**Cargo drone for short hops between fixed sites**

**Who and why**
- An integrator needs an uncrewed, hybrid-electric aircraft with ducted fans that takes off and lands vertically. It will carry supplies between a depot and one customer's site.
- The site has a small pad, no runway and no charging plant. It stores kerosene.

**Cargo**
- 140 kg payload, loaded from above.
- One closed case of 1,100 × 500 × 200 mm, or smaller ones. The integrator sets them on its own mounting plate, up to 620 mm wide.

**Flight**
- Full load at sea level, up to 30 °C.
- 40 s of hover at each end, with at least 10 minutes of wing-borne flight between, at up to 70 m/s.
- If one power source fails in the hover, 20 s of lift must remain for landing.

**Site limits**
- The aircraft stands within 6 m across and 5 m along.
- Take-off mass at most 550 kg, the pad's rating.
- It lands at up to 1.5 m/s sink and stays parked on a 5° slope.
- It works outdoors in rain.

**Safety and service**
- A person on the ground, and the operator by radio, can each stop every drive.
- A complete fan unit can be exchanged at the site.
- Ground service uses 24 V and CAN.
- Fasteners are to ISO metric standards.

**Volume and maker**
- 12 aircraft a year.
- The maker is a light-aircraft firm with machining, laminating, welding, gear cutting, sheet metal, electronics assembly and printing. Outside suppliers cover castings, forgings, mouldings, extrusions and wood tooling.

**Design reasoning**

## What the hover demands

Empty mass is budgeted at 280 kg, but my piece-by-piece estimate is 322 kg, so I size for that. With 140 kg of cargo and 27 l of kerosene (22 kg), take-off mass is 484 kg. Each of four fans must lift 484 × 9.81 / 4 = 1,187 N. The structure is sized for full thrust, estimated at 1.19 times that: 1,412 N.

Coordinates: x from the centre line, y aft from near the nose.

## Lift, thrust and power

1. **Four tilting pods, two on canards and two on wings.** Fixed lift fans would need two more cruise pods of about 19 kg each. Four tilt drives and their tubes weigh about 23 kg, which is 15 kg less. Diagonal fans turn alike.

2. **270 mm fans in 334 mm pods.** The fan annulus is 0.048 m², so the ideal jet is √(1,187 / (1.225 × 0.048)) = 142 m/s and takes 84 kW. With losses I estimate 129 kW at 17,400 rpm, or 71 N m. The motor gives 68 N m continuously and 85 at peak, so hover time is limited. Direct drive avoids a gearbox.

3. **Two turbogenerators and two small batteries.** Batteries alone would need 4 × 170 A × 800 V × 80 s = 12 kWh for hovering: 100 kg at these packs' 120 Wh/kg, before any cruise. Two 30 kg turbogenerators give 2 × 350 = 700 A against 680 A. One large turbine would leave only the batteries' 260 A after a failure.

4. **Heat goes into the jet.** Thirty housing fins and eleven guide vanes per pod shed 85 W/K, so 4.5 kW raises the housing 53 K. On a 30 °C day, with 15 K of jet heating, it reaches about 98 °C. The stator's shrink fit holds to 97 °C, so four pins also carry the torque.

## Turning a pod without weakening the wing

5. **Spur gears instead of a worm.** I estimate up to 90 N m of inlet drag in transition, too much for a worm this small. A 37 N m servo through 17 and 48 teeth gives 104 N m, and 198 at its 70 N m peak, or 190 after gear losses. Speed is 14 rpm × 17/48, or 30°/s. At 190 N m the module 2 teeth carry 190 / 0.048 = 3,960 N over 16 mm, which calls for case-hardened 16MnCr5. A power-off brake holds the angle.

6. **The drive stands in the body.** The wing is 86 mm thick at its seam, too thin for a 100 mm wheel. A 35 × 30 mm 42CrMo4 tube reaches the pod through two lined bushes. The canard pod overhangs most, 350 mm: 1,412 × 350 / 1,924 mm³ = 257 MPa.

7. **Spars of 6 mm 7075.** If the wing box shared nothing, the rear spar would take 72% of the thrust, since it is nearest the tilt axis. At its 68 mm neck that gives 0.72 × 1,412 × 1,473 / 4,624 = 324 MPa, about two thirds of yield. Bridges under the turbines join the wings. Each canard spar runs through the body in one piece, from seam to seam. Their rear one is only 27 mm deep where it passes the bilge, so a 3 mm web ties it to both skins further out.

## A body around the cargo

8. **Two keels, 658 mm apart, and eleven frames.** The case fits behind the batteries, under hatch bows that leave about 260 mm over the rails. M6 holes at 127 mm pitch take the mounting plate. Cargo sits over the fuel cell, so load and fuel share one place between the fans.

9. **Formed 5052 skins, 0.6 and 0.8 mm.** At 1.6 kg/m², 0.6 mm sheet weighs about as much as 1 mm carbon laminate, and gives the 800 V insulation monitors a conducting airframe. Carbon would be stiffer; I accept 32 bonded stringers instead.

10. **No weld over glue.** Wing skins are welded into sleeves before bonding. The deck is welded on the bench and bonded to chine straps with 14 mm laps.

11. **Retractable tricycle gear.** Three fixed legs of about 0.04 m² each would drag 3,000 Pa × 0.12 × 0.8 = 290 N at 70 m/s, or 20 kW. With the struts extended, the front tail cones clear the ground by 222 mm, and by 123 mm with struts fully closed. Each leg swings 7° past upright onto a stop bar, and a bolt locks it.

12. **A rear-hinged hatch.** Two 600 N actuators on a lever of at least 79 mm give 95 N m. An 8 kg hatch at 0.85 m needs 67.

## Making twelve a year

- **Frames, ribs, spars, leg plates:** laser-cut plate; bearing seats bored afterwards. No outline needs its own tool.
- **Skins and covers:** laser blanks, formed and trimmed. Panels part at the chine, the widest line, so they leave the die.
- **Cowls, ducts, cones:** spun or rolled sheet.
- **Carriers, trunnions, tilt cases:** milled where bearings and torque tubes need accurate seats.
- **Fan rotors:** turned and milled from 7075, then balanced with hub and spinner.
- **Motor housings:** finned extrusion, turned and honed.
- **Cable vanes and hub fairings:** printed ASA, lightly loaded.
- **Firewalls:** 0.4 mm stainless.
- **Bought:** turbogenerators, batteries, motors, inverters, servos, struts, wheels, actuators, fuel cell, bearings and sensors.

## Cables and hoses

- Two 16 mm² cores and one signal cable run through each torque tube and a hollow vane. The pod turns only 120°, so the tube's length takes the twist.
- Three flight computers share two CAN buses through two hub boards.
- Fuel runs under the floor, through the generator controllers' cold plates, to the turbines.

## Assembly and service

1. Build pods, drives, legs, sleeves, deck and floor on the bench.
2. Join frames, bridges, keels and firewalls; add spars, legs and tilt drives.
3. Bond the belly and weld its seams over reliefs in the frames.
4. Fit turbines, avionics, fuel cell, floor and batteries.
5. Slide on ribs, canard sleeves and front pods.
6. Fit hatch, gear doors and deck, then wing sleeves and rear pods.
7. Screw down covers and fit the fins.

To exchange a pod, disconnect its cables, remove two set screws at the tilt wheel, and draw it out with its tube.

## Check against the brief

The model that follows doesn't have the changes named below yet. Hatch, batteries, turbogenerators and canard rivets hold up its release; the fences and the control laws hold up only its first flight.

- **140 kg payload:** designed for; flight to be tested.
- **Cargo case, plate and top loading:** case and plate fit, but top loading is missed: the hatch opens only 60° and leans over the cargo's rear half, so a hoist can't lower the case straight in. The hatch must open to 90°, with new arms and longer actuators, and be checked for wind. A 620 mm plate must be tilted past the middle latches, which leave 538 mm between them.
- **6 × 5 m:** met, 5.01 × 4.23 m with pods at any angle.
- **550 kg:** met on estimate, 484 kg with 30 kg turbogenerators, to be weighed; missed if each weighs more than 30 + (550 − 484) / 2 = 63 kg.
- **Hover at 30 °C:** missed with the heavier turbogenerators on sale; with 30 kg ones, to be tested: estimated thrust is 1.13 times weight, but the turbines' 700 A leave almost nothing over the 698 A needed.
- **40 s hovers:** to be tested; the motors run 4% over continuous torque.
- **10 minutes on the wing:** to be tested; I estimate 13, with no reserve.
- **70 m/s:** to be tested. Wings and canards, without their tips, need a lift coefficient of 4,750 / (3,000 × 2.46) = 0.64.
- **20 s after a power failure:** missed at 30 °C. One turbine and both batteries give 425 + 260 = 685 A for 25 s. That barely covers 680 A at 15 °C, and thinner air asks about 698 A. The batteries must give 698 − 425 = 273 A, 137 A each instead of 130, plus a margin, to be worked out, for control and for the mass that this and the other changes add. One kilogram more uses up the turbines' 2 A to spare at 30 °C, so the batteries must help in the normal hover too. They stand in line with the front fans, which would have to lift all that heavier packs add, so the balance has to be worked out with them.
- **1.5 m/s sink:** to be drop-tested. Energy is 545 J while the fans carry the weight; one strut can absorb at most 9 kN × 0.1 m = 900 J. If the fans stop at touchdown, the weight adds up to 484 × 9.81 × 0.1 = 475 J, too much for one strut, so they must keep lifting until all three legs stand.
- **5° slope:** met; brakes hold 3 × 20 / 0.09 = 667 N against 414 N.
- **Rain:** to be tested. Hatch and covers have no seals; water drains past sealed units.
- **Stops:** provided by an arming plug and a radio contact in one loop; to be tested, together with the buttons at the fences.
- **Pod exchange:** to be tried. Two screws free a pod, but its cable ends must also follow the tube through the bushes and the tilt wheel.
- **24 V and CAN service:** met by the ground socket.
- **No charging plant:** the turbines burn the site's kerosene, and on the wing, where one is enough, the other can recharge the batteries; the charging rate that the packs accept isn't shown yet and must be agreed with their maker.
- **ISO metric fasteners:** met for screws, nuts, washers and dowels; the fans' circlips and keys follow DIN, and the buyer has still to be asked whether they may.
- **12 a year:** suits these processes; capacity to be confirmed.

**Weak spots**
- 280 kW from a 30 kg turbogenerator is the largest risk; available sets are far heavier. A maker must commit to that weight, with the power at 30 °C; if none will, does the buyer accept less cargo?
- Losing one fan in the hover loses the aircraft: three give 0.75 × 1.19 = 0.89 of its weight. Fences must keep people clear of a fall at both pads, with a stop button outside each that works through the radio; their distance has to be worked out, and may not suit a small site.
- It is unstable in pitch on the wing and depends on its computers. The model doesn't cover their control laws, which must be proved before the first flight.
- The thin inlet lip costs thrust; a pod on a test stand must show how much before the turbines' power is fixed.
- The canard's 27 mm rear spar can't carry its share of bending alone: 1,040 N × 896 mm / 729 mm³ = 1,280 MPa. The glued box must pass most of it to the front spar, which needs a load test. Rivets must back the glue, straight through the rear spar and its web, and into the skins through flanges that the front spar, web and ribs still lack. The front spar's flanges can go on only after the belly, whose holes they wouldn't pass, and the test must reach 1.5 times full thrust.

design.py (build123d, millimetres) builds the pieces and their assembly, and ends with product, the parts list, where each made piece names the folder of its shop programs. Its other words: bodies: what moves as one, the first standing still; joins: how the copies of a body hold; joints: a tree, each at 0 in the pose drawn; stops: copies that meet at the end of a range; loops: pins that close a linkage; couples: gears, screws, belts and cables; cables: drawn only; order: each copy with the way it comes from, and how far; show: about six seconds of the product at work; yearly: how many are made in a year; spec: the ratings, loads, sizes and flows of such a product; drives: what moves each axis; tools: tool points with their payload; balances: it walks, flies, swims or balances; tolerances: datums, sizes and fits that matter, by piece. Part 1 of 6:

FILE: design.py
"""Hybrid-electric cargo aircraft with four tilting ducted fans. The nose points to -y, port is +x; it flies gear up."""
import math
from functools import cache

from build123d import *


# ---------------------------------------------------------------- standard sizes
X, Y, Z = Vector(1, 0, 0), Vector(0, 1, 0), Vector(0, 0, 1)
SIDES = (1, -1)  # port, starboard
UP = (Align.CENTER, Align.CENTER, Align.MIN)
PITCH = {3: 0.5, 4: 0.7, 5: 0.8, 6: 1, 8: 1.25}  # ISO coarse threads
CLEARANCE = {3: 3.4, 4: 4.5, 5: 5.5, 6: 6.6, 8: 9}
CAP_HEAD = {3: (5.5, 2.5), 4: (7, 3), 5: (8.5, 4), 6: (10, 5), 8: (13, 6)}  # ISO 4762: head diameter, key
LOCKNUT = {4: (7, 3.2, 5), 6: (10, 5.2, 7), 8: (13, 6.8, 9.2), 16: (24, 14.8, 19.6)}  # ISO 10511: across flats, thread, height
LEAD_IN = 0.5  # chamfer at seats and shaft ends
GRIP, LIGHT_GRIP = 0.02, 0.015  # interference of a ring in an aluminium seat, and of a thin ring in its seat (N7) or on its journal (m5)

# ---------------------------------------------------------------- outer shape
SKIN, STRESSED_SKIN = 0.6, 0.8
BOND = 0.1  # bond line
SEAM = 1.0  # gap round hatches and doors
# Control rows of the body: y, half width, crown, chine, belly, depth of the groove under the chine.
HULL = [(2, 20, 343, 329, 315, 0), (25, 110, 377, 333, 292, 2), (170, 285, 434, 349, 206, 14), (430, 470, 477, 374, 141, 24),
        (800, 652, 526, 396, 87, 30), (1270, 755, 553, 407, 42, 32), (1820, 860, 558, 405, 58, 28), (2370, 905, 524, 396, 128, 16),
        (2960, 935, 473, 384, 180, 4), (3470, 867, 402, 366, 225, 2), (3890, 657, 378, 358, 285, 1), (4130, 465, 377, 361, 325, 0),
        (4230, 300, 377, 364, 351, 0)]
BELLY_T, CHINE_T, CROWN_T = 0, 7, 12  # places round a half section
NOSE_Y, TAIL_Y = HULL[0][0], HULL[-1][0]
SPLICE_Y, WELD_RELIEF = 1991, (44, 8)  # where the fore and aft panels are welded together, clear of the frames; the notch in a frame or keel over a seam of the belly, for a copper chill bar
CHINE_STRAPS, CHINE_LAP = {"Fore": (40, 1400), "Middle": (1401, 2845), "Aft": (3115, 4130)}, 14  # deck and belly are bonded onto straps, which stop at the wing's root: from, to, and the lap on each
BUTT = 0.2  # gap between two panels
POD_R, POD_PIVOT = 167, 250  # lengths along a pod count from its lip
BARREL = (116, 350)  # the straight part of the cowl
LIP_END, COWL_END = (148, 4), (134, 502)  # radius and place where the cowl's arcs end
CAMBER = 0.03
TIP_GAP = 5  # between a wing and the tip that tilts with the pod; full thrust bends the tip's nose 2.7 into it
# A wing: pod centre, dihedral, incidence, and x, leading edge, trailing edge, thickness at the root and at the seam.
WINGS = {"canard": dict(pod=(1416, 1046, POD_R), dihedral=0, incidence=1.5, lift=0, root=(450, 590, 1172, 80), seam=(1072, 807, 1246, 61)),
         "wing": dict(pod=(2333, 3035, 452), dihedral=3.2, incidence=1.3, lift=5, root=(920, 2328, 3338, 130), seam=(2011, 2767, 3428, 86))}
FIN_FOOT, FIN_CANT = (540, 0, 390), 12  # the fins lean outward
FIN = dict(root=(0, 3421, 3749, 28), seam=(413, 3708, 3886, 15))
FILLETS = {"canard": (70, 40), "wing": (130, 45), "fin": (22, 14), "tip": (26, 14)}  # how far a blend reaches along the wing and up the wall
CANARD_RISE = 0.1  # share of the chord over which the blend under the body grows, so that the skin leaves its die
SEALANT = 0.6  # under the edge of a blend
TIP_END = 150  # from the pod's axis to the free end of a tip, behind the cowl
# Outlines in plan, with corner radii; those that cross the middle are given by their port half.
HATCH = [(412, 795, 70), (505, 1220, 2000), (572, 1730, 2000), (582, 2270, 200), (490, 2420, 120), (250, 2442, 800)]
NOSE_PANEL = [(305, 320, 50), (400, 624, 40), (150, 610, 1000)]
REAR_PANEL = [(325, 2843, 80), (508, 2990, 80), (492, 3230, 300), (385, 3420, 120), (200, 3453, 300)]
HEX_COVER = [(436, 2571, 8), (613, 2473, 8), (791, 2566, 8), (786, 2773, 8), (616, 2875, 8), (429, 2768, 8)]
TONGUE, MAIN_X = 48, 680  # half the width of a leg's door; the main legs' place
DOOR_Y = {"nose": (155, 857), "main": (2040, 2848)}
NOSE_DOOR = [(TONGUE, DOOR_Y["nose"][0], 20), (TONGUE, DOOR_Y["nose"][1], 3)]
MAIN_DOOR = [(MAIN_X + s * TONGUE, DOOR_Y["main"][end], (20, 8)[end]) for s, end in ((-1, 0), (1, 0), (1, 1), (-1, 1))]
# The broad lids of the belly are screwed on, and only a narrow door moves with each leg; the main leg's door closes the outer end of its lid
NOSE_LID = [(TONGUE + SEAM, 305, 3), (290, 305, 40), (385, 455, 40), (285, 570, 40), (TONGUE + SEAM, 570, 3)]
MAIN_LID = [(445, 2660, 20), (MAIN_X - TONGUE - SEAM, 2660, 3), (MAIN_X - TONGUE - SEAM, DOOR_Y["main"][1], 3), (445, DOOR_Y["main"][1], 20)]
NOSE_WELL = [NOSE_DOOR[0], (TONGUE, *NOSE_LID[0][1:]), *NOSE_LID[1:-1], (TONGUE, *NOSE_LID[-1][1:]), NOSE_DOOR[1]]
MAIN_WELL = [MAIN_LID[0], (MAIN_X - TONGUE, *MAIN_LID[1][1:]), *MAIN_DOOR[:3], MAIN_LID[3]]
# Where the covers are screwed down: a point near the edge, and the way out over the edge in degrees.
COVER_SCREWS = {"Nose panel": [(60, 332, -90), (160, 332, -90), (100, 598, 90), (330, 607, 90)],
                "Rear panel": [(200, 2855, -90), (420, 2937, -51), (490, 3140, 4), (420, 3333, 29), (130, 3441, 90)],
                "Hexagon cover": [(470, 2566, -119), (720, 2800, 59), (520, 2806, 120)],
                "Nose lid": [(72, 317, -90), (165, 317, -110), (262, 316, -110), (355, 468, 66), (305, 528, 68), (240, 558, 90), (156, 558, 90), (72, 558, 90)],
                "Main lid": [(600, 2672, -90), (457, 2754, 180), (600, 2830, 90)]}
LID_RIB = (55, 312, 563, 14)  # it stiffens the edge of a nose lid beside the door: x, from, to, height
TAB = (40, 16, 4)  # tapped strip under the skin
INTAKES = [(range(60, 261, 50), 2690, 170), (range(45, 256, 35), 2980, 190)]  # x, y and length of slots in the belly: the front row lets cooling air in and out of the power bay, the rear row feeds the turbines
INTAKE_W = 22
DRAIN_X, DRAIN, DRAIN_Y, VENT = 20, (16, 6), (1086, 1430, 1470, 2042, 3120, 3550), (390, 1495)  # holes at the low end of each closed bay, and for the fuel cell's vent

# ---------------------------------------------------------------- pod: z runs aft from the lip, x toward the wing
DUCT_R, FAN_R, BLADES = 136.5, 135, 14
WALL, LINER, COWL_T = 2, 0.8, SKIN  # printed walls, the sheet of ducts and cones, and that of the cowls
LIP_R, EXIT_R, CASE_T, LIP_ROUND = 143, 129.5, 1.2, 6  # where cowls and ducts are welded together; the wall round the fan, and the radius inside its lip
BARREL_GAP = 17  # degrees left open for the trunnion, under the tip
FAN_Z, DRUM_R, DRUM_DEPTH = 85, 54, 48  # the middle of the rotor, and its drum
DRUM_T, WEB_T, WEB_FILLET = 5, 6, 3
# A blade at root, middle and tip: radius, depth along the axis, angles from the axis at the leading and the trailing edge, and thickness
BLADE = [(DRUM_R, 38, 38, -1, 3.5), (95, 34, 53, 25, 2.2), (FAN_R, 28, 62, 44, 1.2)]
BLADE_EDGE, ROOT_FILLET = 0.35, 4.6  # radii
CASE_SEAT, CONTAINMENT = (10.5, 4), (4, 55, 115)  # width and depth of the rebate that centres the fan case; the aramid wrap round it: thickness, from, to
HUB_D, HUB_SCREW_R, SPINNER_SEAT = 36, 30, (94, 12)  # the spigots of rotor and spinner
HUB_GRIP, SPINNER_GRIP = 0.03, 0.04  # interference of the hub on its ground seat and of the spinner on the hub, so that both go back centred; they are warmed to go on
SPINNER_TIP, SPINNER_BASE = -37, 60.4
MOTOR = (140, 340)  # between the two vane carriers
CARRIER_T, SPIGOT, CORE_R, VANES, VANE_T = 16, 2.5, 66, 6, 4
SPOKE_W, BEVEL, BEVEL_ANGLE, BEVEL_R = 6, 9, 30, (73, 129)  # the front carrier's spokes are bevelled to rhombs that lean with the swirl: width, depth and angle of a bevel, from, to
STATOR_D, ROTOR_D, STACK, SHRINK, STATOR_PIN = 112, 84, (155, 325), 0.1, (4, 12)
FIN_HIGH, FIN_THICK, FIN_PITCH, SCREW_RIB = 20, 2, 9, (9, 64)  # the motor's cooling fins, three between two guide vanes, and their angle; width and top of the ribs for its screws and pins
GUIDE_PITCH, GUIDE_T, GUIDE_ANGLE, GUIDE_BEND, GUIDE_NOSE, GUIDE_Z = 30, 1.5, 30, 50, 8, (208, 304)  # vanes that take the swirl out of the jet and cool the motor: their bend, the nose ahead of it and the straight part
SPIGOT_D, CORE_SCREW_R = 113, 60.2
FAN_BEARING, ROTOR_SEAT = (20, 42, 12), 26  # 6004, shielded, with high-speed grease
CLIP_GROOVE, CLIP_BOSS = (44.5, 1.85), 6  # DIN 472 for a bore of 42: the groove behind the front bearing, and how far that carrier's boss stands past the bearing
CIRCLIP = dict(t=1.75, back=4.1, lug=5.9, hole=2.5, gap=7.1)  # DIN 472, 42 x 1.75, as fitted
KEY, KEY_Z, KEY_SEAT = (32, 6), 100, 6.5  # DIN 6885: length, width; its middle; the keyway's floor from the axis
NUT_Z = 74  # the face that the shaft nut draws against
LUG_W, LUG_X, LUG_SCREWS = 44, (141, 163), [(152, -12), (152, 12)]  # where the trunnion meets the carriers
TUBE_D, TUBE_BORE, TUBE_PLAY, TUBE_END, BOSS_END, BOSS_SCREW_X = 35, 30, 0.03, 145, 200, 184  # the torque tube in the trunnion
DOG, TUBE_SCREW_L = (5.5, 2), 10  # ISO 4028, M8: the short dog point stands in a hole of the torque tube, and ends inside its wall
WIRE_SLOT, WIRE_VANE_T, WIRE_VANE_NOSE, WIRE_VANE_GAP = (75, 106, 13), 18, 200, 1.5  # the way for the cables; it keeps off the warm motor
NOZZLE_R, NOZZLE_START, NOZZLE_END, TEETH, TOOTH_ROOT, CONE_TIP = 104, 460, (92, 565), 14, 543, 628
NOZZLE_T, TOOTH_ANGLE = 1, 82
CONE_START, CONE_SCREW_Z, CONE_SCREW_ANGLES = 417, 424, (30, 150, 270)
CONTROLLER_END, CONTROLLER_FINS, RESOLVER = 431, (36, 20, 1.5), (12, 44, 12)  # the fins' number, height and thickness
RESOLVER_FLANGE, RESOLVER_SCREW_R = (57, 2), 25.5
PHASE_R, PHASE_ANGLES, TERMINAL_ANGLES = 47.5, (160, 180, 200), (300, 0, 60)  # the motor's leads

# ---------------------------------------------------------------- tilt drive: a servo and a spur gear pair in a sealed, greased case; x runs along the torque tube
TILT_X = {"canard": 400, "wing": 460}  # the drives stand in the body, under the hatch and the rear panel
TILT_RANGE, OVERRUN = (-15, 105), 3
BAY = (-164, 56)  # from the tilt axis to the case's feet, ahead and behind
MODULE, WHEEL_TEETH, PINION_TEETH, WHEEL_W, BACKLASH, PINION_RISE = 2, 48, 17, 16, 0.06, 45
HALF_T, GEAR_ROOM = 20, (1.5, 10)  # a half of the case; the room round the teeth, and its depth
TILT_BEARING, PINION_BEARING, RIB_BUSH = (45, 58, 7), (25, 37, 7), (39, 47, 2, 16)  # 6809 and 6805; outside, flange, wall and length of a lined bush
RIB_BUSH_BORE = TUBE_D + 0.06  # as fitted; the play takes the slope of the bent tube
SLEEVE_ENDS, SLEEVE_LAND, SLEEVE_SCREWS = (-30, 41), 16, (-20, 20)  # the wheel's sleeve holds the tube on a short land, so that a bent tube doesn't pry at the bearings; its screws' lean
STOP_R, STOP_PIN = 37, (8, 28)
SERVO = dict(d=62, long=150, shaft=14, reach=32, pilot=32, circle=52, key=(5, 22), collar=20)
CASE_SCREWS, CASE_DOWELS, CASE_DOWEL = [(46, 37), (46, -37), (-45, -37)], [(16, 56), (-59, -8)], (6, 16)
CASE_OUTLINE = [(BAY[0], -22), (-58, -22, 6), (-52, -44, 8), (0, -61, 70), (BAY[1], -43, 8), (BAY[1], 43, 8), (18, 65, 15), (-14, 62, 20), (-46, 73, 30), (-73, 73, 9), (-73, 26, 6),
                (BAY[0], 26)]
CASE_WINDOW = [(-144, -15, 7), (-70, -15, 7), (-70, 19, 7), (-144, 19, 7)]
MOUNT_Z = (-14, 18)  # screws into the frames
ENCODER_SCREWS, ENCODER_TURN, TUBE_IN = [(38, -11), (38, 11)], 30, 46  # the tube ends this far inboard of the wheel

# ---------------------------------------------------------------- structure
WEB, PLAY, RIM = 2, 0.16, 24  # frames, keels and ribs; play of their slots; metal left round their windows
SPAR_T, BEARING_RIB_T, TIP_RIB_T, FIN_CORE_T, CANARD_WEB_T = 6, 8, 3, 5, 3
FRAME_Y = {1: 281, 2: 651, 3: WINGS["canard"]["pod"][1] + BAY[0] - WEB / 2, 4: WINGS["canard"]["pod"][1] + BAY[1] + WEB / 2, 5: 1451, 6: 2021, 7: 2516,
           8: WINGS["wing"]["pod"][1] + BAY[0] - SPAR_T - WEB / 2, 9: WINGS["wing"]["pod"][1] + BAY[1] + SPAR_T + WEB / 2, 10: 3531, 11: 3851}
KEEL_X, KEEL_ENDS = 330, (641, 3545)
LAP_Z = {2: 310, 3: 260, 4: 125, 5: 140, 6: 158, 7: 320, 8: 300, 9: 300, 10: 320}  # where a keel's slot meets a frame's
HATCH_DROP = 45  # from the hatch down to keels and frames
FLOOR_Z, FLOOR_T, RAIL_X, RAIL = 225, 1.2, (-290, 0, 290), (12, 12)
TIE_PITCH, LEDGE = 127, (420, 20)  # tie-down holes; the angles under the floor's ends
# Spars: the frame that each lies on, and x, bottom, top along its root and at its tenon in the seam rib
SPARS = {("canard", "front"): (3, [(0, -30, 45), (400, -30, 45), (430, -27, 45), (600, -27, 42), (1072, -19, 15)]),
         ("canard", "rear"): (4, [(0, -24, 27), (440, -24, 27), (520, -19, 8), (1072, -19, 8)]),
         ("wing", "front"): (8, [(380, -42, 42), (950, -42, 42), (2011, -25, 25)]), ("wing", "rear"): (9, [(380, -38, 38), (760, -38, 38), (860, -34, 34), (950, -34, 34), (2011, -27, 27)])}
BOX_X = {"canard": 660, "wing": 1070}  # from here outward the spars reach both skins, and close the wing's box
SPAR_BOLT_X = (410, 660)
# The bridges that join the wing's spars under the turbines: their port half, from where it leaves the belly
BRIDGE = [(515, 312, 20), (694, 324, 6), (694, 398, 6), (385, 382, 20), (342, 298, 8), (300, 298, 20), (245, 255, 30)]
BRIDGE_HOLES = [(398, 270, 56), (545, 352, 40), (604, 355, 40)]  # x, z and size
RIBS = {"canard": (800, 930), "wing": (1110, 1390)}
RIB_SCREW_Z = (-12, 1)  # the canard's inner rib carries a second bush, and is screwed to both spars
STRINGER, STRINGER_L = (15, 10, 1.2), {"Long stringer": 640, "Middle stringer": 330, "Short stringer": 150}  # angles under the skins: flange, leg, wall; lengths
# They lie on straight lines of the skins: share of the chord, inner end, kind, and the skins (1 the upper) that have one
STRINGERS = {"canard": [(0.39, 740, "Middle stringer", SIDES), (0.5, 670, "Middle stringer", SIDES), (0.61, 670, "Short stringer", SIDES)],
             "wing": [(0.25, 1080, "Long stringer", (1,)), (0.36, 1080, "Middle stringer", (1,)), (0.36, 1670, "Middle stringer", SIDES), (0.47, 1215, "Long stringer", SIDES),
                      (0.57, 1080, "Long stringer", SIDES), (0.66, 1080, "Middle stringer", SIDES)]}
MID_BEARING_X, FIN_RIBS, FIN_TONGUE = 1680, (50, 230), (3500, 3690, -75)
FIN_WINDOWS = [(100, 215, 20), (245, 397, 12)]  # in a fin's core: from, to, and the metal left at both edges
DOUBLER_T, DOUBLER_X, DOUBLER_FOOT = 4, (495, 580), 335  # it backs frame 10 round a fin's slot: thickness, from, to, and its lowest z
NOSE_BLOCK, NOSE_LAND, PITOT = 8, 2, (4, 30)  # the nose cap's flanks and the rim behind them; the pitot tube
BILGE_LEAN = 25  # the way that the holes for the canard are punched
CABLE_PASS = (222, 296, 7.5)  # from, to, half height: the cables' way through the canard spars
# Windows: x from, x to, and the lowest and highest z
WINDOWS = {1: [(172, 262, 0, 305), (70, 230, 352, 999)],
           2: [(85, 305, 0, 305), (-130, 130, 352, 999), (150, 305, 352, 999), (355, 490, 0, 999)],
           3: [(-150, 150, 255, 440), (175, 305, 255, 440), (355, 570, 235, 425)],
           4: [(-150, 150, 0, 128), (175, 305, 0, 128), (375, 630, 225, 450)],
           5: [(-195, 195, 0, 160), (218, 305, 120, 185), (355, 500, 0, 450), (525, 700, 0, 999)],
           6: [(-195, 195, 0, 160), (218, 305, 130, 185), (355, 540, 0, 450), (565, 780, 0, 999)],
           7: [(-45, 45, 0, 198), (-45, 45, 255, 999), (216, 300, 186, 216), (355, 590, 0, 400), (765, 850, 0, 400), (100, 262, 302, 326), (100, 230, 352, 400), (70, 300, 440, 999)],
           8: [(26, 92, 265, 388), (240, 312, 320, 448), (355, 590, 0, 285), (765, 850, 0, 305)],
           9: [(355, 560, 0, 285), (585, 800, 0, 305)],
           10: [(26, 150, 0, 999), (170, 298, 0, 999), (355, 480, 0, 999), (600, 760, 0, 999)],
           11: [(100, 400, 0, 999)]}
# A keel's windows: y from, y to, lowest and highest z
KEEL_WINDOWS = [(680, 785, 150, 420), (905, 1080, 250, 440), (905, 995, 110, 195), (1015, 1078, 150, 184), (1145, 1420, 250, 455), (1145, 1420, 0, 195), (1485, 1720, 250, 455),
                (1750, 1990, 250, 455), (1485, 1960, 0, 195), (2055, 2230, 250, 440), (2260, 2420, 250, 420), (2055, 2300, 0, 195), (2550, 2830, 0, 999), (2895, 3070, 250, 999),
                (3135, 3310, 0, 999), (3335, 3500, 0, 999)]

# ---------------------------------------------------------------- landing gear: the legs fold forward and carry their doors
# Pivot, length with the strut out, rise when stowed, and the frames ahead and behind
GEAR = {"nose": dict(pivot=(0, 740, 143), length=490, rise=23, frames=(2, 3)), "main": dict(pivot=(MAIN_X, 2733, 246), length=596, rise=9, frames=(7, 8))}
RAKE = 7  # a leg stands this far past upright, so that its load holds it on its stop
# Places along the leg, from the pivot and from the foot's top; the bore runs up through the head, so that the rod is guided over 107 when it is out
STRUT = dict(d=42, rod=32, head=(30, 114), bore=36, end=244, stroke=100, foot=44, head_holes=(48, 102), foot_holes=(10, 34), across=11)
LEG_T, YOKE_T, LEG_GAP, CHEEK_T, CHEEK_GAP, YOKE_R, LEG_DOWEL = 6, 8, 60, 10, 98, 26, (8, 20)
CHEEK_SCREWS = {"nose": ((10, 30, 50), (12, 28, 44)), "main": ((10, 35, 60), (10, 33, 55))}  # heights over the pivot, front and rear
BAR_D, BAR_R, BAR_ANGLE, BAR_SPIGOT = 20, 95, 48, 14  # axles and stop bars; the stop's place ahead of the pivot and above it, and its ends in the cheeks
LOCK = dict(r=88, angle=68, bolt=12, stroke=10, nose=22, screws=16, flange=(44, 6), can=(34, 58))  # the down-lock on a cheek, whose bolt drops into the yoke
BRAKE_D, BRAKE_SCREWS = 72, [(24, -10), (24, 10)]  # in the wheel's rim; from the axle up the leg and across it
TYRE, PIVOT_D, BUSH, LEG_SCREW_R = (180, 46), 20, (23, 30, 1.5, 11.5), 18.5
GEAR_MOTOR, GEAR_STUB = dict(case=66, deep=38, can=44, reach=128, screws=26), (14, 54)

# ---------------------------------------------------------------- cargo hatch
HINGE, HATCH_OPEN, NECK = (2490, 492), 60, (66, 86)  # y and z; travel; radii of the gooseneck
ARM_T, HATCH_RIB_DEPTH, BOW_Y = 8, 40, (960, 1330, 1750, 2150)
LEVER, ACTUATOR_FOOT, ACTUATOR_PINS = (97, -50), (2480, 218), 205  # radius and angle of the rod's pin; the lower pin; pin to pin, drawn in
EYE, STUD_D, STUD_PLAY, ROD_STUD = (10, 20), 22, 0.5, 10.5  # bore and width of an actuator's eyes; the studs that they turn on, and the height of the upper one's foot
LATCH_AT, LATCH_STROKE, LATCH_REACH, LATCH_SCREW = [(835, 440), (1640, 472)], 16, 22, 20  # at the front and in the middle

# ---------------------------------------------------------------- power and avionics
TURBINE_X, TURBINE_Z, TURBINE_R, TURBINE_L, TURBINE_SCREW = 165, 335, 62, 420, 52  # the radius is the waist's, in frame 9
GENERATOR_R, COMPRESSOR_R, COMBUSTOR_R = 78, 110, 72
EXHAUST_D, EXHAUST_DROP, EXHAUST_L, EXHAUST_Y = 140, 60, 110, 3398  # the pipe stands a little proud of the belly
STRAP_T, STRAP_Z, STRAP_X = 3, (392, 440), (30, 72, 258, 300, 360, 402)  # a strap on each face closes frame 9 over the turbines, and passes through the keels
HOT_END, BLANKET_T, LAGGING, FIREWALL_T = 218, 14, (6, 40), 0.4  # where a turbine's hot section starts, and the blanket round it; thickness and length of the exhaust's lagging
# Each turbine has a stainless bay of its own: the screws of its side wall in the keel, of the rear wall in frame 10, and the flanges and screws of the wall between the two
SIDE_WALL_SCREWS, REAR_WALL_SCREWS = [(2882, 420), (2980, 225), (3117, 350), (3322, 320), (3514, 320)], [(x, z) for x in (-312, 312) for z in (275, 365)]
WALL_FLANGE, WALL_BEND, WALL_SCREW_Z = (18, 262, 386), 0.5, (280, 368)
BATTERY, BATTERY_Y, BATTERY_SCREW, BATTERY_FLANGE = (550, 112, 130), (945, 1065), 40, 6
BACKUP, BACKUP_AT = (110, 70, 70), (180, 598)  # the 24 V battery on the tray
TANK, TANK_Y, TANK_SCREWS = (420, 540, 125), 1736, [(x, y) for x in (-186, 186) for y in (-240, 0, 240)]
PUMP_PLATE, VENT_PORT, REFUEL_AT = (94, 140, 380), (1560, 212), (520, 436)  # x, width and length; y and z; x and z on frame 7, under the port hexagon cover
FEED_PORT, PUMP_PORT, FILL_PORT = (20, 150), (150, 148), (1900, 135)  # x and z of the feed hoses and the pumps' leads behind the cell; y and z of the filler hose on its port side
TUB_T, TUB_BEND, TUB_FLANGE, TUB_END, TUB_RELIEF, TUB_ROOM = 0.5, 1, 15, 180, 2, 2  # the cell's cradle: sheet, bend radius, flanges, top of its end walls, corner reliefs, room beside the cell
TUB_HOLES = dict(feed=20, pump=16, fill=28, vent=14, drain=6)
DISTRIBUTOR, DISTRIBUTOR_AT = (250, 140, 110), (180, 240)  # size, and x and z on frame 7
RECTIFIER, RECTIFIER_AT = (200, 140, 100), (TURBINE_X, 375)
TRAY_Z, TRAY_T, TRAY_W, TRAY_LIP = 335, 1.5, 480, 20
COMPUTER, COMPUTER_X, COMPUTER_Y = (90, 64), (-130, 0, 130), 498
HUB, HUB_Y, HUB_Z, PORT_PITCH, PORTS = (200, 56), 596, 434, 14, 12
BUS_PLUG, SENSOR_PLUG = 22, (16, -22)  # on a flight computer
BOARD_T, BOARD_INSET = 1.6, 5
ENCLOSURE = dict(wall=2, margin=(11, 6), boss=8, high=36, lid=3, gland=9)  # the sealed case round each board
SENSOR = (70, 50, 32)
INERTIAL_AT = [(-165, 405), (-85, 405), (165, 405)]  # one for each computer
SENSORS = {"Satellite receiver": (-120, 330), "Air data unit": (85, 405), "Radio": (120, 330)}
SOCKET_BRACKET, SOCKET_AT, SOCKET_HOLE = (70, 50, 25, 246), (125, 252), (50, 46)  # length, legs and height; the arming plug (port) and the ground socket stand under the nose, far from fans and exhausts


# ---------------------------------------------------------------- drawing aids
def bend(before, corner, after, radius):
    """Start, middle and end of the arc that rounds a corner."""
    u, v = (before - corner).normalized(), (after - corner).normalized()
    if not radius:
        return corner, corner, corner
    half = math.acos(max(u.dot(v), -1)) / 2
    return corner + u * (radius / math.tan(half)), corner + (u + v).normalized() * (radius / math.sin(half) - radius), corner + v * (radius / math.tan(half))


def outline(*corners, radius=0):
    """A flat face through corners (x, y) or (x, y, radius)."""
    points = [Vector(*c[:2]) for c in corners]
    arcs = [bend(points[k - 1], points[k], points[(k + 1) % len(points)], c[2] if len(c) > 2 else radius) for k, c in enumerate(corners)]
    edges = []
    for (start, middle, end), following in zip(arcs, arcs[1:] + arcs[:1]):
        if (end - start).length > 1e-6:
            edges.append(Edge.make_three_point_arc(start, middle, end))
        if (following[0] - end).length > 1e-6:
            edges.append(Edge.make_line(end, following[0]))
    return Face(Wire(edges))


def oblong(x0, x1, y0, y1, radius=0):
    return outline((x0, y0), (x1, y0), (x1, y1), (x0, y1), radius=radius)


def discs(d, places):
    return [Face(Wire.make_circle(d / 2, Plane(origin=(x, y, 0)))) for x, y in places]


def both_sides(half):
    """An outline from its port half."""
    return [*half, *((-c[0], *c[1:]) for c in reversed(half))]


def grown(corners, gap):
    """A counter-clockwise outline, larger by a gap all round."""
    points, result = [Vector(*c[:2]) for c in corners], []
    for k, (p, c) in enumerate(zip(points, corners)):
        a, b = (p - points[k - 1]).normalized().cross(Z), (points[(k + 1) % len(points)] - p).normalized().cross(Z)
        q = p + (a + b) * (gap / (1 + a.dot(b)))
        result.append((q.X, q.Y, c[2] + gap * math.copysign(1, a.cross(b).Z)))
    return result


def polar(radius, angle):
    return radius * math.cos(math.radians(angle)), radius * math.sin(math.radians(angle))


def half_profile(corners):
    """The section of a round piece from corners (radius, z), ready to revolve about z."""
    return Plane.XZ * outline(*corners)


def aim(at, way, x=None):
    """The place at a point whose z points this way."""
    return Plane(origin=tuple(at), x_dir=x, z_dir=tuple(way)).location


def plain(at, along, d, depth):
    return dict(at=tuple(at), along=tuple(along), d=d, depth=depth)


def tapped(at, along, size, depth):
    return dict(plain(at, along, size - PITCH[size], depth + 3 * PITCH[size]), tap=size, tap_depth=depth)


def tapped_through(at, along, size, thickness):
    return tapped(at, along, size, thickness + 2.5 * PITCH[size])


def reamed(at, along, d, depth):
    return dict(plain(at, along, round(d - 0.2, 1) if d < 13 else d - 0.25, depth), ream=d)


def countersunk(at, along, size, depth):
    """For an ISO 10642 head."""
    return dict(plain(at, along, CLEARANCE[size], depth), countersink=round(2.35 * size, 1))


def seat(at, along, d, depth):
    """A bored seat with a flat shoulder and a lead-in."""
    return dict(plain(at, along, d, depth), seat=True)


def drill(holes):
    """Cuts holes into the piece that is being built."""
    tools = []
    for hole in holes:
        r, depth = hole.get("ream", hole["d"]) / 2, hole["depth"]
        if "seat" in hole:
            wall = [(r + LEAD_IN, 0), (r, LEAD_IN), (r, depth), (0, depth)]
        elif "countersink" in hole:
            wall = [(hole["countersink"] / 2, 0), (r, hole["countersink"] / 2 - r), (r, depth), (0, depth + 0.6 * r)]
        else:
            wall = [(r, depth), (0, depth + 0.6 * r)]
            wall = [(hole["tap"] / 2, 0), (hole["tap"] / 2, hole["tap_depth"]), (r, hole["tap_depth"]), *wall] if "tap" in hole else [(r, 0), *wall]
        tools.append(aim(hole["at"], hole["along"]) * Solid.revolve(half_profile([(0, -1), (wall[0][0], -1), *wall[0 if "seat" in hole or "countersink" in hole else 1:]]), 360, Axis.Z))
    if tools:
        add(tools, mode=Mode.SUBTRACT)


def plate(plane, thickness, face, openings=(), holes=()):
    """A flat piece, half of its thickness to each side of the plane."""
    with BuildPart() as piece:
        with BuildSketch(plane.offset(-thickness / 2)):
            add(face)
            if openings:
                add(list(openings), mode=Mode.SUBTRACT)
        extrude(amount=thickness)
        drill(holes)
    return piece.part


def turned(corners, holes=()):
    with BuildPart() as piece:
        revolve(half_profile(corners), Axis.Z)
        drill(holes)
    return piece.part


def ring(bore, outside, z0, z1):
    return turned([(bore / 2, z0), (outside / 2, z0), (outside / 2, z1), (bore / 2, z1)])


def mirrored(port, about=Plane.YZ):
    with BuildPart() as starboard:
        add(mirror(port, about, mode=Mode.PRIVATE))
    return starboard.part


# ---------------------------------------------------------------- standard parts
def keyed_screw(corners, top, key):
    with BuildPart() as screw:
        revolve(half_profile(corners), Axis.Z)
        with BuildSketch(Plane.XY.offset(top)):
            RegularPolygon(key / 2, 6, major_radius=False)
        extrude(amount=-0.55 * top if top < 9 else -0.8 * key, mode=Mode.SUBTRACT)
    return screw.part


def shank(d, length):
    return [(0, -length), (0.38 * d, -length), (d / 2, 0.12 * d - length), (d / 2, 0)]


@cache
def cap_screw(d, length):
    head, key = CAP_HEAD[d]
    return keyed_screw([*shank(d, length), (head / 2, 0), (head / 2, 0.9 * d), (head / 2 - 0.08 * d, d), (0, d)], d, key)


@cache
def button_screw(length):
    """ISO 7380, M4."""
    return keyed_screw([*shank(4, length), (3.8, 0), (3.8, 0.4), (3.3, 1.4, 2), (1.6, 2.2), (0, 2.2)], 2.2, 2.5)


@cache
def countersunk_screw(length):
    """ISO 10642, M4; z = 0 is the top of its head."""
    with BuildPart() as screw:
        revolve(half_profile([*shank(4, length)[:-1], (2, -2.48), (4.48, 0), (0, 0)]), Axis.Z)
        with BuildSketch():
            RegularPolygon(1.25, 6, major_radius=False)
        extrude(amount=-1.5, mode=Mode.SUBTRACT)
    return screw.part


@cache
def tube_screw():
    """ISO 4028, M8; z = 0 is the shoulder over its dog point."""
    (d, long), top = DOG, TUBE_SCREW_L - DOG[1]
    with BuildPart() as screw:
        revolve(half_profile([(0, -long), (d / 2 - 0.04, -long), (d / 2 - 0.04, 0), (3.2, 0), (4, 0.8), (4, top), (0, top)]), Axis.Z)
        with BuildSketch(Plane.XY.offset(top)):
            RegularPolygon(2, 6, major_radius=False)
        extrude(amount=-5, mode=Mode.SUBTRACT)
    return screw.part


@cache
def shoulder_screw(length):
    """ISO 7379, 10 across with an M8 thread; the shoulder is 0.2 longer than its name."""
    top = length + 0.2
    return keyed_screw([*shank(8, 13), (5, 0), (5, top), (8, top), (8, top + 7), (0, top + 7)], top + 7, 5)


@cache
def nut(d, flats, thread, high):
    with BuildPart() as piece:
        with BuildSketch():
            RegularPolygon(flats / 2, 6, major_radius=False)
        extrude(amount=thread)
        Cylinder(0.46 * flats, high, align=UP)
        Cylinder(d / 2, high, align=UP, mode=Mode.SUBTRACT)
    return piece.part


@cache
def dowel(d, length):
    """ISO 8734."""
    return turned([(0, 0), (0.4 * d, 0), (d / 2, 0.1 * d), (d / 2, length - 0.1 * d), (0.4 * d, length), (0, length)])


@cache
def flanged_bush(bore, outside, flange, wall, length):
    """ISO 3547; z = 0 is the face under its flange."""
    return turned([(bore / 2, wall - length), (outside / 2, wall - length), (outside / 2, 0), (flange / 2, 0), (flange / 2, wall), (bore / 2, wall)])


def raceway(bore, outside, width, play):
    r, deep = bore / 2 + 0.16 * (outside - bore) + play, 0.06 * (outside - bore)
    return [(r, 0.3 * width), (r - deep, 0.42 * width), (r - deep, 0.58 * width), (r, 0.7 * width)]


@cache
def inner_ring(bore, outside, width):
    race, r = raceway(bore, outside, width, 0), bore / 2
    return turned([(r, 0.3), (r + 0.3, 0), (race[0][0], 0), *race, (race[0][0], width), (r + 0.3, width), (r, width - 0.3)])


@cache
def outer_ring(bore, outside, width):
    """With its balls, and its seals or shields."""
    race, r, edge = raceway(bore, outside, width, 0.05), outside / 2, outside / 2 - 0.16 * (outside - bore)
    return turned([(race[0][0], 0.3), (edge, 0.3), (edge, 0), (r - 0.3, 0), (r, 0.3), (r, width - 0.3), (r - 0.3, width), (edge, width), (edge, width - 0.3), (race[0][0], width - 0.3),
                   *reversed(race)])


# ---------------------------------------------------------------- the outer surfaces
def between(a, b, f):
    return tuple(p + (q - p) * f for p, q in zip(a, b))


def steps(a, b, count):
    return [a + (b - a) * k / count for k in range(count + 1)]


def solve(f, a, b):
    """Where f changes its sign between a and b."""
    p, q = f(a), f(b)
    for _ in range(60):
        m = b - q * (b - a) / (q - p)
        r = f(m)
        if abs(r) < 1e-5:
            break
        a, p = (b, q) if r * q < 0 else (a, p / 2)
        b, q = m, r
    return m


def blend(points, t):
    """The point of a cubic B-spline with these control points at t."""
    k = min(max(int(t), 0), len(points) - 4)
    f = t - k
    shares = ((1 - f) ** 3, 3 * f ** 3 - 6 * f * f + 4, -3 * f ** 3 + 3 * f * f + 3 * f + 1, f ** 3)
    return tuple(sum(s * c for s, c in zip(shares, column)) / 6 for column in zip(*points[k:k + 4]))


def half_section(y, w, crown, chine, belly, groove):
    """Control points from the belly over the chine to the crown."""
    up, down = crown - chine, chine - belly
    lip, shoulder, bilge = 0.38 * up * down / (up + down), up * w / (w + 2 * up), down * w / (w + 2 * down)
    side = w - groove
    points = [(0, -down), (0.31 * w, -down), (0.62 * w, -0.93 * down), (side - 0.32 * bilge, -0.71 * down), (side - 0.03 * bilge, -0.41 * down),
              (side, -1.35 * lip), (w, -lip), (w, 0), (w, lip), (w - 1.05 * shoulder, 0.68 * up), (0.68 * w, 0.9 * up), (0.34 * w, up), (0, up)]
    points = [(-points[1][0], -down), *points, (-points[-2][0], up)]
    return [(x, y, chine + z) for x, z in points]


ROWS = [half_section(*row) for row in HULL]
NET = [[between(b, a, 2) for a, b in zip(ROWS[0], ROWS[1])], *ROWS, [between(b, a, 2) for a, b in zip(ROWS[-1], ROWS[-2])]]
NET_Y = [(row[0][1],) for row in NET]


def row_at(y):
    return solve(lambda v: blend(NET_Y, v)[0] - y, -0.2, len(HULL) - 0.8)


@cache
def station(y):
    """The control points of the body's section at y."""
    v = row_at(y)
    return [blend(column, v) for column in zip(*NET)]


def hull(y, t, out=0.0):
    """A point of the port half at y, out from the inside of the skin."""
    x, _, z = blend(station(y), t)
    n = hull_normal(y, t) if out else Vector(1, 0, 0)
    return Vector(x, y, z) + Vector(n.X, 0, n.Z) * (out / (n.X ** 2 + n.Z ** 2))


def hull_normal(y, t):
    return (hull(y + 1, t) - hull(y - 1, t)).cross(hull(y, t + 0.01) - hull(y, t - 0.01)).normalized()


def hull_t(x, y, top):
    """The place round the section that lies over or under x."""
    return solve(lambda t: blend(station(y), t)[0] - abs(x), CHINE_T, CROWN_T + 0.01 if top else -0.01)


def hull_z(x, y, top, out=0.0):
    t = hull_t(x, y, top)
    return hull(y, t).Z + out / hull_normal(y, t).Z


def on_hull(p):
    """The point of the body's outer face next to p, and the outward normal there."""
    y = round(p.Y)
    t = min(steps(0, CROWN_T, 24), key=lambda t: math.dist(blend(station(y), t), p))
    for _ in range(4):
        q, n = hull(y, t), hull_normal(y, t)
        slip, round_it = p - q - n * (p - q).dot(n), (hull(y, t + 0.01) - q) * 100
        dy = round(slip.Y * 0.8)
        t += max(-0.4, min(0.4, (q + slip - hull(y + dy, t)).dot(round_it) / round_it.length ** 2))
        y += dy
    q, n = hull(y, t), hull_normal(y, t)
    return p - n * ((p - q).dot(n) - SKIN), n


def curve(points):
    return Edge.make_spline(list(points), parameters=list(range(len(points))))


def lofted(*runs):
    """A solid lofted through runs of bands; a band is two rows of points, joined at their ends."""
    pairs = [[(curve(a), curve(b)) for a, b in run] for run in runs]
    faces = [Face.make_surface_from_curves(*pairs[k][k]) for k in (0, -1)]
    for run in pairs:
        faces += Shell.make_loft([Wire([a, Edge.make_line(a @ 1, b @ 1), b, Edge.make_line(b @ 0, a @ 0)]) for a, b in run]).faces()
    return Solid(Shell(faces))


def hull_stations(y0, y1):
    """Sections from y0 to y1, closer where the body turns."""
    a, b = row_at(y0), row_at(y1)
    vs = steps(a, b, max(round(3 * (b - a)), 5))
    return [y0, *(round(blend(NET_Y, v)[0], 1) for v in ((vs[0] + vs[1]) / 2, *vs[1:-1], (vs[-2] + vs[-1]) / 2)), y1]


def hull_bands(y0, y1, t0, t1, thickness=SKIN):
    """Bands of the body's skin; a t beyond the belly or the crown runs on to starboard."""
    def point(y, t, out):
        over = t < BELLY_T or t > CROWN_T
        p = hull(y, (-t if t < 0 else 2 * CROWN_T - t) if over else t, out)
        return Vector(-p.X if over else p.X, p.Y, p.Z)
    ts = steps(t0, t1, round(4 * (t1 - t0)))
    return [[[[point(y, t, out) for t in ts] for out in (0, thickness)] for y in hull_stations(y0, y1)]]


def chine_band(y):
    """The inner and the outer face of a strap in the chine at y; it narrows where the body ends in a sharp edge."""
    reach = lambda way: (hull(y, CHINE_T + 1.4 * way) - hull(y, CHINE_T)).length
    ts = steps(*(CHINE_T + 1.4 * way * math.tanh(CHINE_LAP / reach(way)) for way in (-1, 1)), 10)
    return [[hull(y, t, out) for t in ts] for out in (-BOND - SKIN, -BOND)]


CHORD_POINTS = [(1 - math.cos(a)) / (1 - math.cos(2.2)) for a in steps(0, 2.2, 24)]


def foil(u):
    """Half the thickness of a wing of thickness 1, at the share u of its chord."""
    return 1.13 * math.sqrt(u) * (1 - u) * (1 + 0.42 * u)


def wing_plane(name):
    """x runs out along the tilt axis and is the body's x at the pod; y is the body's."""
    if name == "fin":
        return Plane(FIN_FOOT, Vector(0, 0, 1).rotate(Axis.Y, FIN_CANT), Vector(-1, 0, 0).rotate(Axis.Y, FIN_CANT))
    (x, _, z), a = WINGS[name]["pod"], WINGS[name]["dihedral"]
    along = Vector(1, 0, 0).rotate(Axis.Y, -a)
    return Plane(Vector(x, 0, z) - along * x, along, Vector(0, 0, 1).rotate(Axis.Y, -a))


def wing_section(name, x):
    w = FIN if name == "fin" else WINGS[name]
    return between(w["root"], w["seam"], (x - w["root"][0]) / (w["seam"][0] - w["root"][0]))[1:]


def foil_point(name, end, u, side):
    """A point of the section at the root or the seam. The mean line crosses the tilt axis at the height lift above it."""
    x, front, back, thick = (FIN if name == "fin" else WINGS[name])[end]
    y, z = front + (back - front) * u, side * (thick * foil(u) + BOND / 2)
    if name != "fin":
        axis_y = WINGS[name]["pod"][1]
        p = (axis_y - front) / (back - front)
        z += WINGS[name]["lift"] + 4 * CAMBER * (back - front) * (u * (1 - u) - p * (1 - p)) - (y - axis_y) * math.tan(math.radians(WINGS[name]["incidence"]))
    return Vector(x, y, z)


def wing_point(name, x, u, side):
    """The inside of the upper (side 1) or lower skin at x, in the wing's plane."""
    a, b = (foil_point(name, end, u, side) for end in ("root", "seam"))
    return a + (b - a) * ((x - a.X) / (b.X - a.X))


def wing_normal(name, x, u, side):
    a, b = (wing_point(name, x, min(max(math.sqrt(u) + d, 0), 1) ** 2, side) for d in (-0.001, 0.001))
    return (wing_point(name, x + 1, u, side) - wing_point(name, x, u, side)).cross(b - a).normalized() * side


def wing_skin_bands(name, side, x_free, x_in, wall, on_wing, on_wall, fade=1.0, rise=0.0, thickness=SKIN):
    """Bands of a skin that runs from its square end x_free toward x_in, and flares into a wall; wall(p) gives its nearest point and normal."""
    way, columns = math.copysign(1, x_free - x_in), []
    for u in CHORD_POINTS:
        n = wing_normal(name, x_free, u, side) if u else Vector(0, -1, 0)
        height = lambda p: (lambda q, m: (p - q).dot(m) - SEALANT * (3 if u < 0.005 else 1) + thickness * min(n.dot(m), 0))(*wall(p))
        x = solve(lambda x: height(wing_point(name, x, u, side)), x_in, x_free)
        corner, start = (wing_point(name, x + way * d, u, side) for d in (0, on_wing))
        m = wall(corner)[1]
        ease = max(side * m.Z, 0) ** 2
        foot = corner + (n - m * n.dot(m)).normalized() * on_wall * (0.3 + 0.7 * ease) * max(1 - (u / fade) ** 4, 0) * (math.tanh(u / rise) if rise else 1)
        foot -= wall(foot)[1] * height(foot)
        knee = corner + (start - corner) * (0.36 - 0.3 * ease)
        flare = [start * (1 - f) ** 2 + knee * (2 * f * (1 - f)) + foot * f * f for f in steps(0, 1, 6)]
        columns.append([wing_point(name, x_free, u, side), *flare])
    rows = list(zip(*columns))

    def band(k):
        near = lambda items, i: (items[max(i - 1, 0)], items[min(i + 1, len(items) - 1)])
        spans = [b - a for a, b in zip(*(rows[:2] if k < 2 else near(rows, k)))]
        normals = [span.cross(Vector(near(rows[k], i)[1]) - near(rows[k], i)[0]).normalized() * (-way * side) for i, span in enumerate(spans)]
        if k == 0:
            normals = [Vector(0, n.Y, n.Z) / (1 - n.X ** 2) for n in normals]
        return [[p + n * out for p, n in zip(rows[k], normals)] for out in (0, thickness)]
    bands = [band(k) for k in range(len(rows))]
    return [bands[:2], bands[1:]]


def hull_wall(name):
    """The body as a wall, in a wing's plane."""
    plane = wing_plane(name)

    def wall(p):
        q, n = on_hull(plane.from_local_coords(p))
        return plane.to_local_coords(q), plane.to_local_coords(plane.origin + n)
    return wall


def cowl_radius(s):
    """The outside of a pod: two arcs that run tangent into the barrel."""
    start, (r, end) = (BARREL[0], LIP_END) if s < POD_PIVOT else (BARREL[1], COWL_END)
    arc = ((end - start) ** 2 + (POD_R - r) ** 2) / (2 * (POD_R - r))
    return POD_R - arc + math.sqrt(arc ** 2 - (max(BARREL[0] - s, s - BARREL[1], 0)) ** 2)


def cowl_wall(name):
    """A pod as a wall, in its wing's plane."""
    x, y, _ = WINGS[name]["pod"]

    def wall(p):
        radius = lambda s: max(cowl_radius(min(s, COWL_END[1])), TIP_END if name == "wing" else 0)
        s, out = p.Y - y + POD_PIVOT, Vector(p.X - x, 0, p.Z).normalized()
        return Vector(x, p.Y, 0) + out * radius(s), (out + Y * (radius(s - 0.5) - radius(s + 0.5))).normalized()
    return wall


def span(name, side):
    """The frame of a wing, with x toward port on both sides; of a fin, with x toward its tip."""
    plane = wing_plane(name)
    origin, x, z = (Vector(side * v.X, v.Y, v.Z) for v in (plane.origin, plane.x_dir, plane.z_dir))
    return (Plane(origin, x, z * side) if name == "fin" else Plane(origin, x * side, z)).location


# ---------------------------------------------------------------- pod
FRONT_FACE, REAR_FACE = MOTOR[0] - CARRIER_T, MOTOR[1] + CARRIER_T
CORE_ANGLES = (45, 135, 225, 315)
CORE_SCREWS = [polar(CORE_SCREW_R, a) for a in CORE_ANGLES]
HUB_SCREWS = [polar(HUB_SCREW_R, a) for a in range(30, 360, 60)]
WEB_FRONT, DRUM = FAN_Z - WEB_T / 2, (FAN_Z - DRUM_DEPTH / 2, FAN_Z + DRUM_DEPTH / 2)
HUB_END = MOTOR[0] - FAN_BEARING[2]
BARREL_IN, CARRIER_BORE, CASE_SEAT_R = POD_R - COWL_T - BOND, FAN_BEARING[1] - 7, DUCT_R + CASE_T + BOND / 2


COWL_SEAMS = (FRONT_FACE + CARRIER_T / 2, REAR_FACE - CARRIER_T / 2)  # on the carriers' spokes


def cowl_corner(front):
    """An arc of the cowl as a rounded corner, and the radius at which its tangent reaches the end of the cowl."""
    start, (r, z), end = (BARREL[0], LIP_END, 0) if front else (BARREL[1], COWL_END, COWL_END[1] + 3)
    arc = ((z - start) ** 2 + (POD_R - r) ** 2) / (2 * (POD_R - r))
    slope = math.asin((z - start) / arc)
    return (POD_R, start + arc * math.tan(slope / 2), arc), (r - (end - z) * math.tan(slope), end)


def inside_of(corners, thickness):
    """A profile that runs aft, moved toward the axis by a thickness."""
    ends = [Vector(*corners[k][:2]) + (Vector(*corners[j][:2]) - Vector(*corners[i][:2])).normalized().cross(Z) * -thickness for k, i, j in ((0, 0, 1), (-1, -2, -1))]
    return [(ends[0].X, ends[0].Y), *grown([(*c, 0)[:3] for c in corners], -thickness)[1:-1], (ends[1].X, ends[1].Y)]


# Spun pieces: the face that lies on the mandrel, from front to back, and the thickness outside it.
INLET_ARC, INLET_LIP = cowl_corner(True)
EXIT_ARC, EXIT_LIP = cowl_corner(False)

SPUN = {"Inlet cowl": (inside_of([(LIP_R + 0.05, 0), (*INLET_LIP, 4.5), INLET_ARC, (POD_R, COWL_SEAMS[0] - BUTT / 2)], COWL_T), COWL_T),
        "Fan case": ([(LIP_R, 0), (LIP_R - LIP_ROUND, 0, LIP_ROUND), (DUCT_R, 20, 150), (DUCT_R, FRONT_FACE + CASE_SEAT[1])], CASE_T),
        "Aft cowl": (inside_of([(POD_R, COWL_SEAMS[1] + BUTT / 2), EXIT_ARC, (*EXIT_LIP, 3), (EXIT_R + LINER + 0.05, EXIT_LIP[1])], COWL_T), COWL_T),
        "Aft duct": ([(DUCT_R, REAR_FACE), (DUCT_R, 420, 400), (EXIT_R, EXIT_LIP[1] - 10, 60), (EXIT_R, EXIT_LIP[1])], LINER),
        "Nozzle": ([(NOZZLE_R - NOZZLE_T, NOZZLE_START), (NOZZLE_R - NOZZLE_T, 510, 180), (NOZZLE_END[0] - NOZZLE_T, NOZZLE_END[1] - 0.4)], NOZZLE_T),
        "Tail cone": (inside_of([(CORE_R, CONE_START), (CORE_R, 500, 300), (3.6, CONE_TIP, 2.5), (2, CONE_TIP)], LINER), LINER)}


def spun(name, holes=()):
    inside, thickness = SPUN[name]
    return turned([*inside, *reversed(inside_of(inside, -thickness))], holes)


@cache
def make_inlet_cowl():
    return spun("Inlet cowl")


@cache
def make_fan_case():
    return spun("Fan case")


@cache
def make_containment_wrap():
    """It catches a blade that lets go."""
    thickness, start, end = CONTAINMENT
    return ring(2 * (DUCT_R + CASE_T) + BOND, 2 * (DUCT_R + CASE_T + thickness), start, end)


@cache
def make_aft_cowl():
    return spun("Aft cowl")


@cache
def make_aft_duct():
    return spun("Aft duct")


CONE_SCREWS = [aim((*polar(CORE_R, a), CONE_SCREW_Z), (*polar(1, a), 0)) for a in CONE_SCREW_ANGLES]
CONE_HOLES = [plain((*polar(CORE_R, a), CONE_SCREW_Z), (*polar(-1, a), 0), CLEARANCE[4], 3) for a in CONE_SCREW_ANGLES]


@cache
def make_tail_cone():
    return spun("Tail cone", CONE_HOLES)


def duct_slot():
    return oblong(-(WIRE_SLOT[2] + 1) / 2, (WIRE_SLOT[2] + 1) / 2, -TUBE_D / 2 - 1.5, TUBE_D / 2 + 1.5, 5.5)


@cache
def make_duct():
    with BuildPart() as duct:
        add(ring(2 * DUCT_R, 2 * (DUCT_R + LINER), *MOTOR))
        with BuildSketch(Plane.YZ):
            with Locations((0, POD_PIVOT)):
                add(duct_slot())
        extrude(amount=POD_R, mode=Mode.SUBTRACT)
    return duct.part


@cache
def make_duct_grommet():
    """Its flange lies between the duct and the trunnion."""
    slot = Plane.YZ.offset(DUCT_R + 0.1) * Pos(0, POD_PIVOT) * duct_slot()
    with BuildPart() as grommet:
        extrude(slot, amount=LUG_X[0] - DUCT_R - 0.1, dir=X)
        extrude(Plane.YZ.offset(DUCT_R + LINER) * oblong(-11, 11, POD_PIVOT - 23, POD_PIVOT + 23, 9), amount=LUG_X[0] - DUCT_R - LINER, dir=X)
        extrude(Plane.YZ * oblong(-6, 6, POD_PIVOT - 16, POD_PIVOT + 16, 5.5), amount=POD_R, dir=X, mode=Mode.SUBTRACT)
    return grommet.part


def slot_face(x0, x1, width):
    return oblong(x0, x1, -width / 2, width / 2, width / 2 - 1)


@cache
def make_vane_liner():
    """It lines the cables' slot in the rear carrier."""
    x0, x1, width = WIRE_SLOT
    with BuildPart() as liner:
        extrude(slot_face(x0, x1, width), amount=CARRIER_T, dir=Z)
        extrude(slot_face(x0 + 0.7, x1 - 0.7, width - 1.4), amount=CARRIER_T, dir=Z, mode=Mode.SUBTRACT)
    return liner.part


@cache
def make_lead_bush():
    """It lines a phase lead's hole in the rear carrier; its flange faces the motor."""
    return flanged_bush(6.4, 8, 9.5, 1, 5)


@cache
def make_barrel():
    with BuildPart() as barrel:
        section = oblong(POD_R - COWL_T, POD_R, COWL_SEAMS[0] + BUTT / 2, COWL_SEAMS[1] - BUTT / 2)
        revolve(Rot(0, 0, BARREL_GAP / 2) * (Plane.XZ * section), Axis.Z, 360 - BARREL_GAP)
    return barrel.part


def carrier_height(rear):
    return CARRIER_T + (SPIGOT if rear else CLIP_BOSS)


def carrier_holes(rear):
    through = carrier_height(rear)
    top = (lambda x, y: (x, y, through))
    bearing = seat((0, 0, CARRIER_T), -Z, FAN_BEARING[1], FAN_BEARING[2] + 2) if rear else seat(top(0, 0), -Z, FAN_BEARING[1] - GRIP, FAN_BEARING[2] + CLIP_BOSS)
    holes = [bearing, *(plain(top(*p), -Z, CLEARANCE[4], through) for p in CORE_SCREWS), *(plain(top(*p), -Z, CLEARANCE[6], through) for p in LUG_SCREWS)]
    if rear:
        holes += [plain(top(*polar(PHASE_R, a)), -Z, 8, through) for a in PHASE_ANGLES]
    return holes


def bevel_lines(hand):
    """For each face of the front carrier: its z, the way in, and the y along which the point of the bevel runs."""
    y = hand * (SPOKE_W / 2 + math.tan(math.radians(BEVEL_ANGLE)))
    return [(0, 1, y), (CARRIER_T, -1, -y)]


def carrier(hand=0):
    """Hub, vanes and rim in one; z = 0 is the face away from the motor. The front one has the hand of its fan."""
    rim, rear, boss = DUCT_R + 4, not hand, FAN_BEARING[1] + 12
    vanes = [WIRE_VANE_T, *[VANE_T] * (VANES - 1)] if rear else [SPOKE_W] * VANES
    with BuildPart() as piece:
        with BuildSketch():
            Circle(BARREL_IN)
            add(sectors(CORE_R, DUCT_R, vanes), mode=Mode.SUBTRACT)
            add(sectors(rim, POD_R + 20, [LUG_W, *[2 * VANE_T] * (VANES - 1)]), mode=Mode.SUBTRACT)
            add(oblong(LUG_X[1], POD_R, -LUG_W, LUG_W), mode=Mode.SUBTRACT)
        extrude(amount=CARRIER_T)
        with BuildSketch(Plane.XY.offset(CARRIER_T)):
            Circle(rim)
            Circle(DUCT_R + LINER + BOND, mode=Mode.SUBTRACT)
            Circle(SPIGOT_D / 2 - 0.08)
        extrude(amount=SPIGOT)
        with Locations((0, 0, CARRIER_T)):
            Cylinder(SPIGOT_D / 2 - 4, SPIGOT, align=UP, mode=Mode.SUBTRACT)
        add(ring(boss, SPIGOT_D - 8, 4, CARRIER_T), mode=Mode.SUBTRACT)
        Cylinder(CARRIER_BORE / 2, CARRIER_T, align=UP, mode=Mode.SUBTRACT)
        if rear:
            extrude(slot_face(*WIRE_SLOT), amount=CARRIER_T, dir=Z, mode=Mode.SUBTRACT)
        else:
            with Locations((0, 0, CARRIER_T)):
                Cylinder(boss / 2, CLIP_BOSS, align=UP)
                Cylinder(CLIP_GROOVE[0] / 2, CLIP_GROOVE[1], align=UP, mode=Mode.SUBTRACT)
            add(ring(2 * (CASE_SEAT_R - CASE_SEAT[0]), 2 * CASE_SEAT_R, 0, CASE_SEAT[1]), mode=Mode.SUBTRACT)
            for z, way, y in bevel_lines(hand):
                section = lambda depth: Pos(sum(BEVEL_R) / 2, y, z + way * depth) * SlotCenterToCenter(
                    BEVEL_R[1] - BEVEL_R[0], 2 * (BEVEL + 1 - depth) * math.tan(math.radians(BEVEL_ANGLE)), mode=Mode.PRIVATE).wire()
                with BuildSketch(mode=Mode.PRIVATE):
                    groove = Solid.make_loft([section(-0.5), section(BEVEL + 0.95)], ruled=True)
                with PolarLocations(0, VANES):
                    add(groove, mode=Mode.SUBTRACT)
        drill(carrier_holes(rear))
    return piece.part
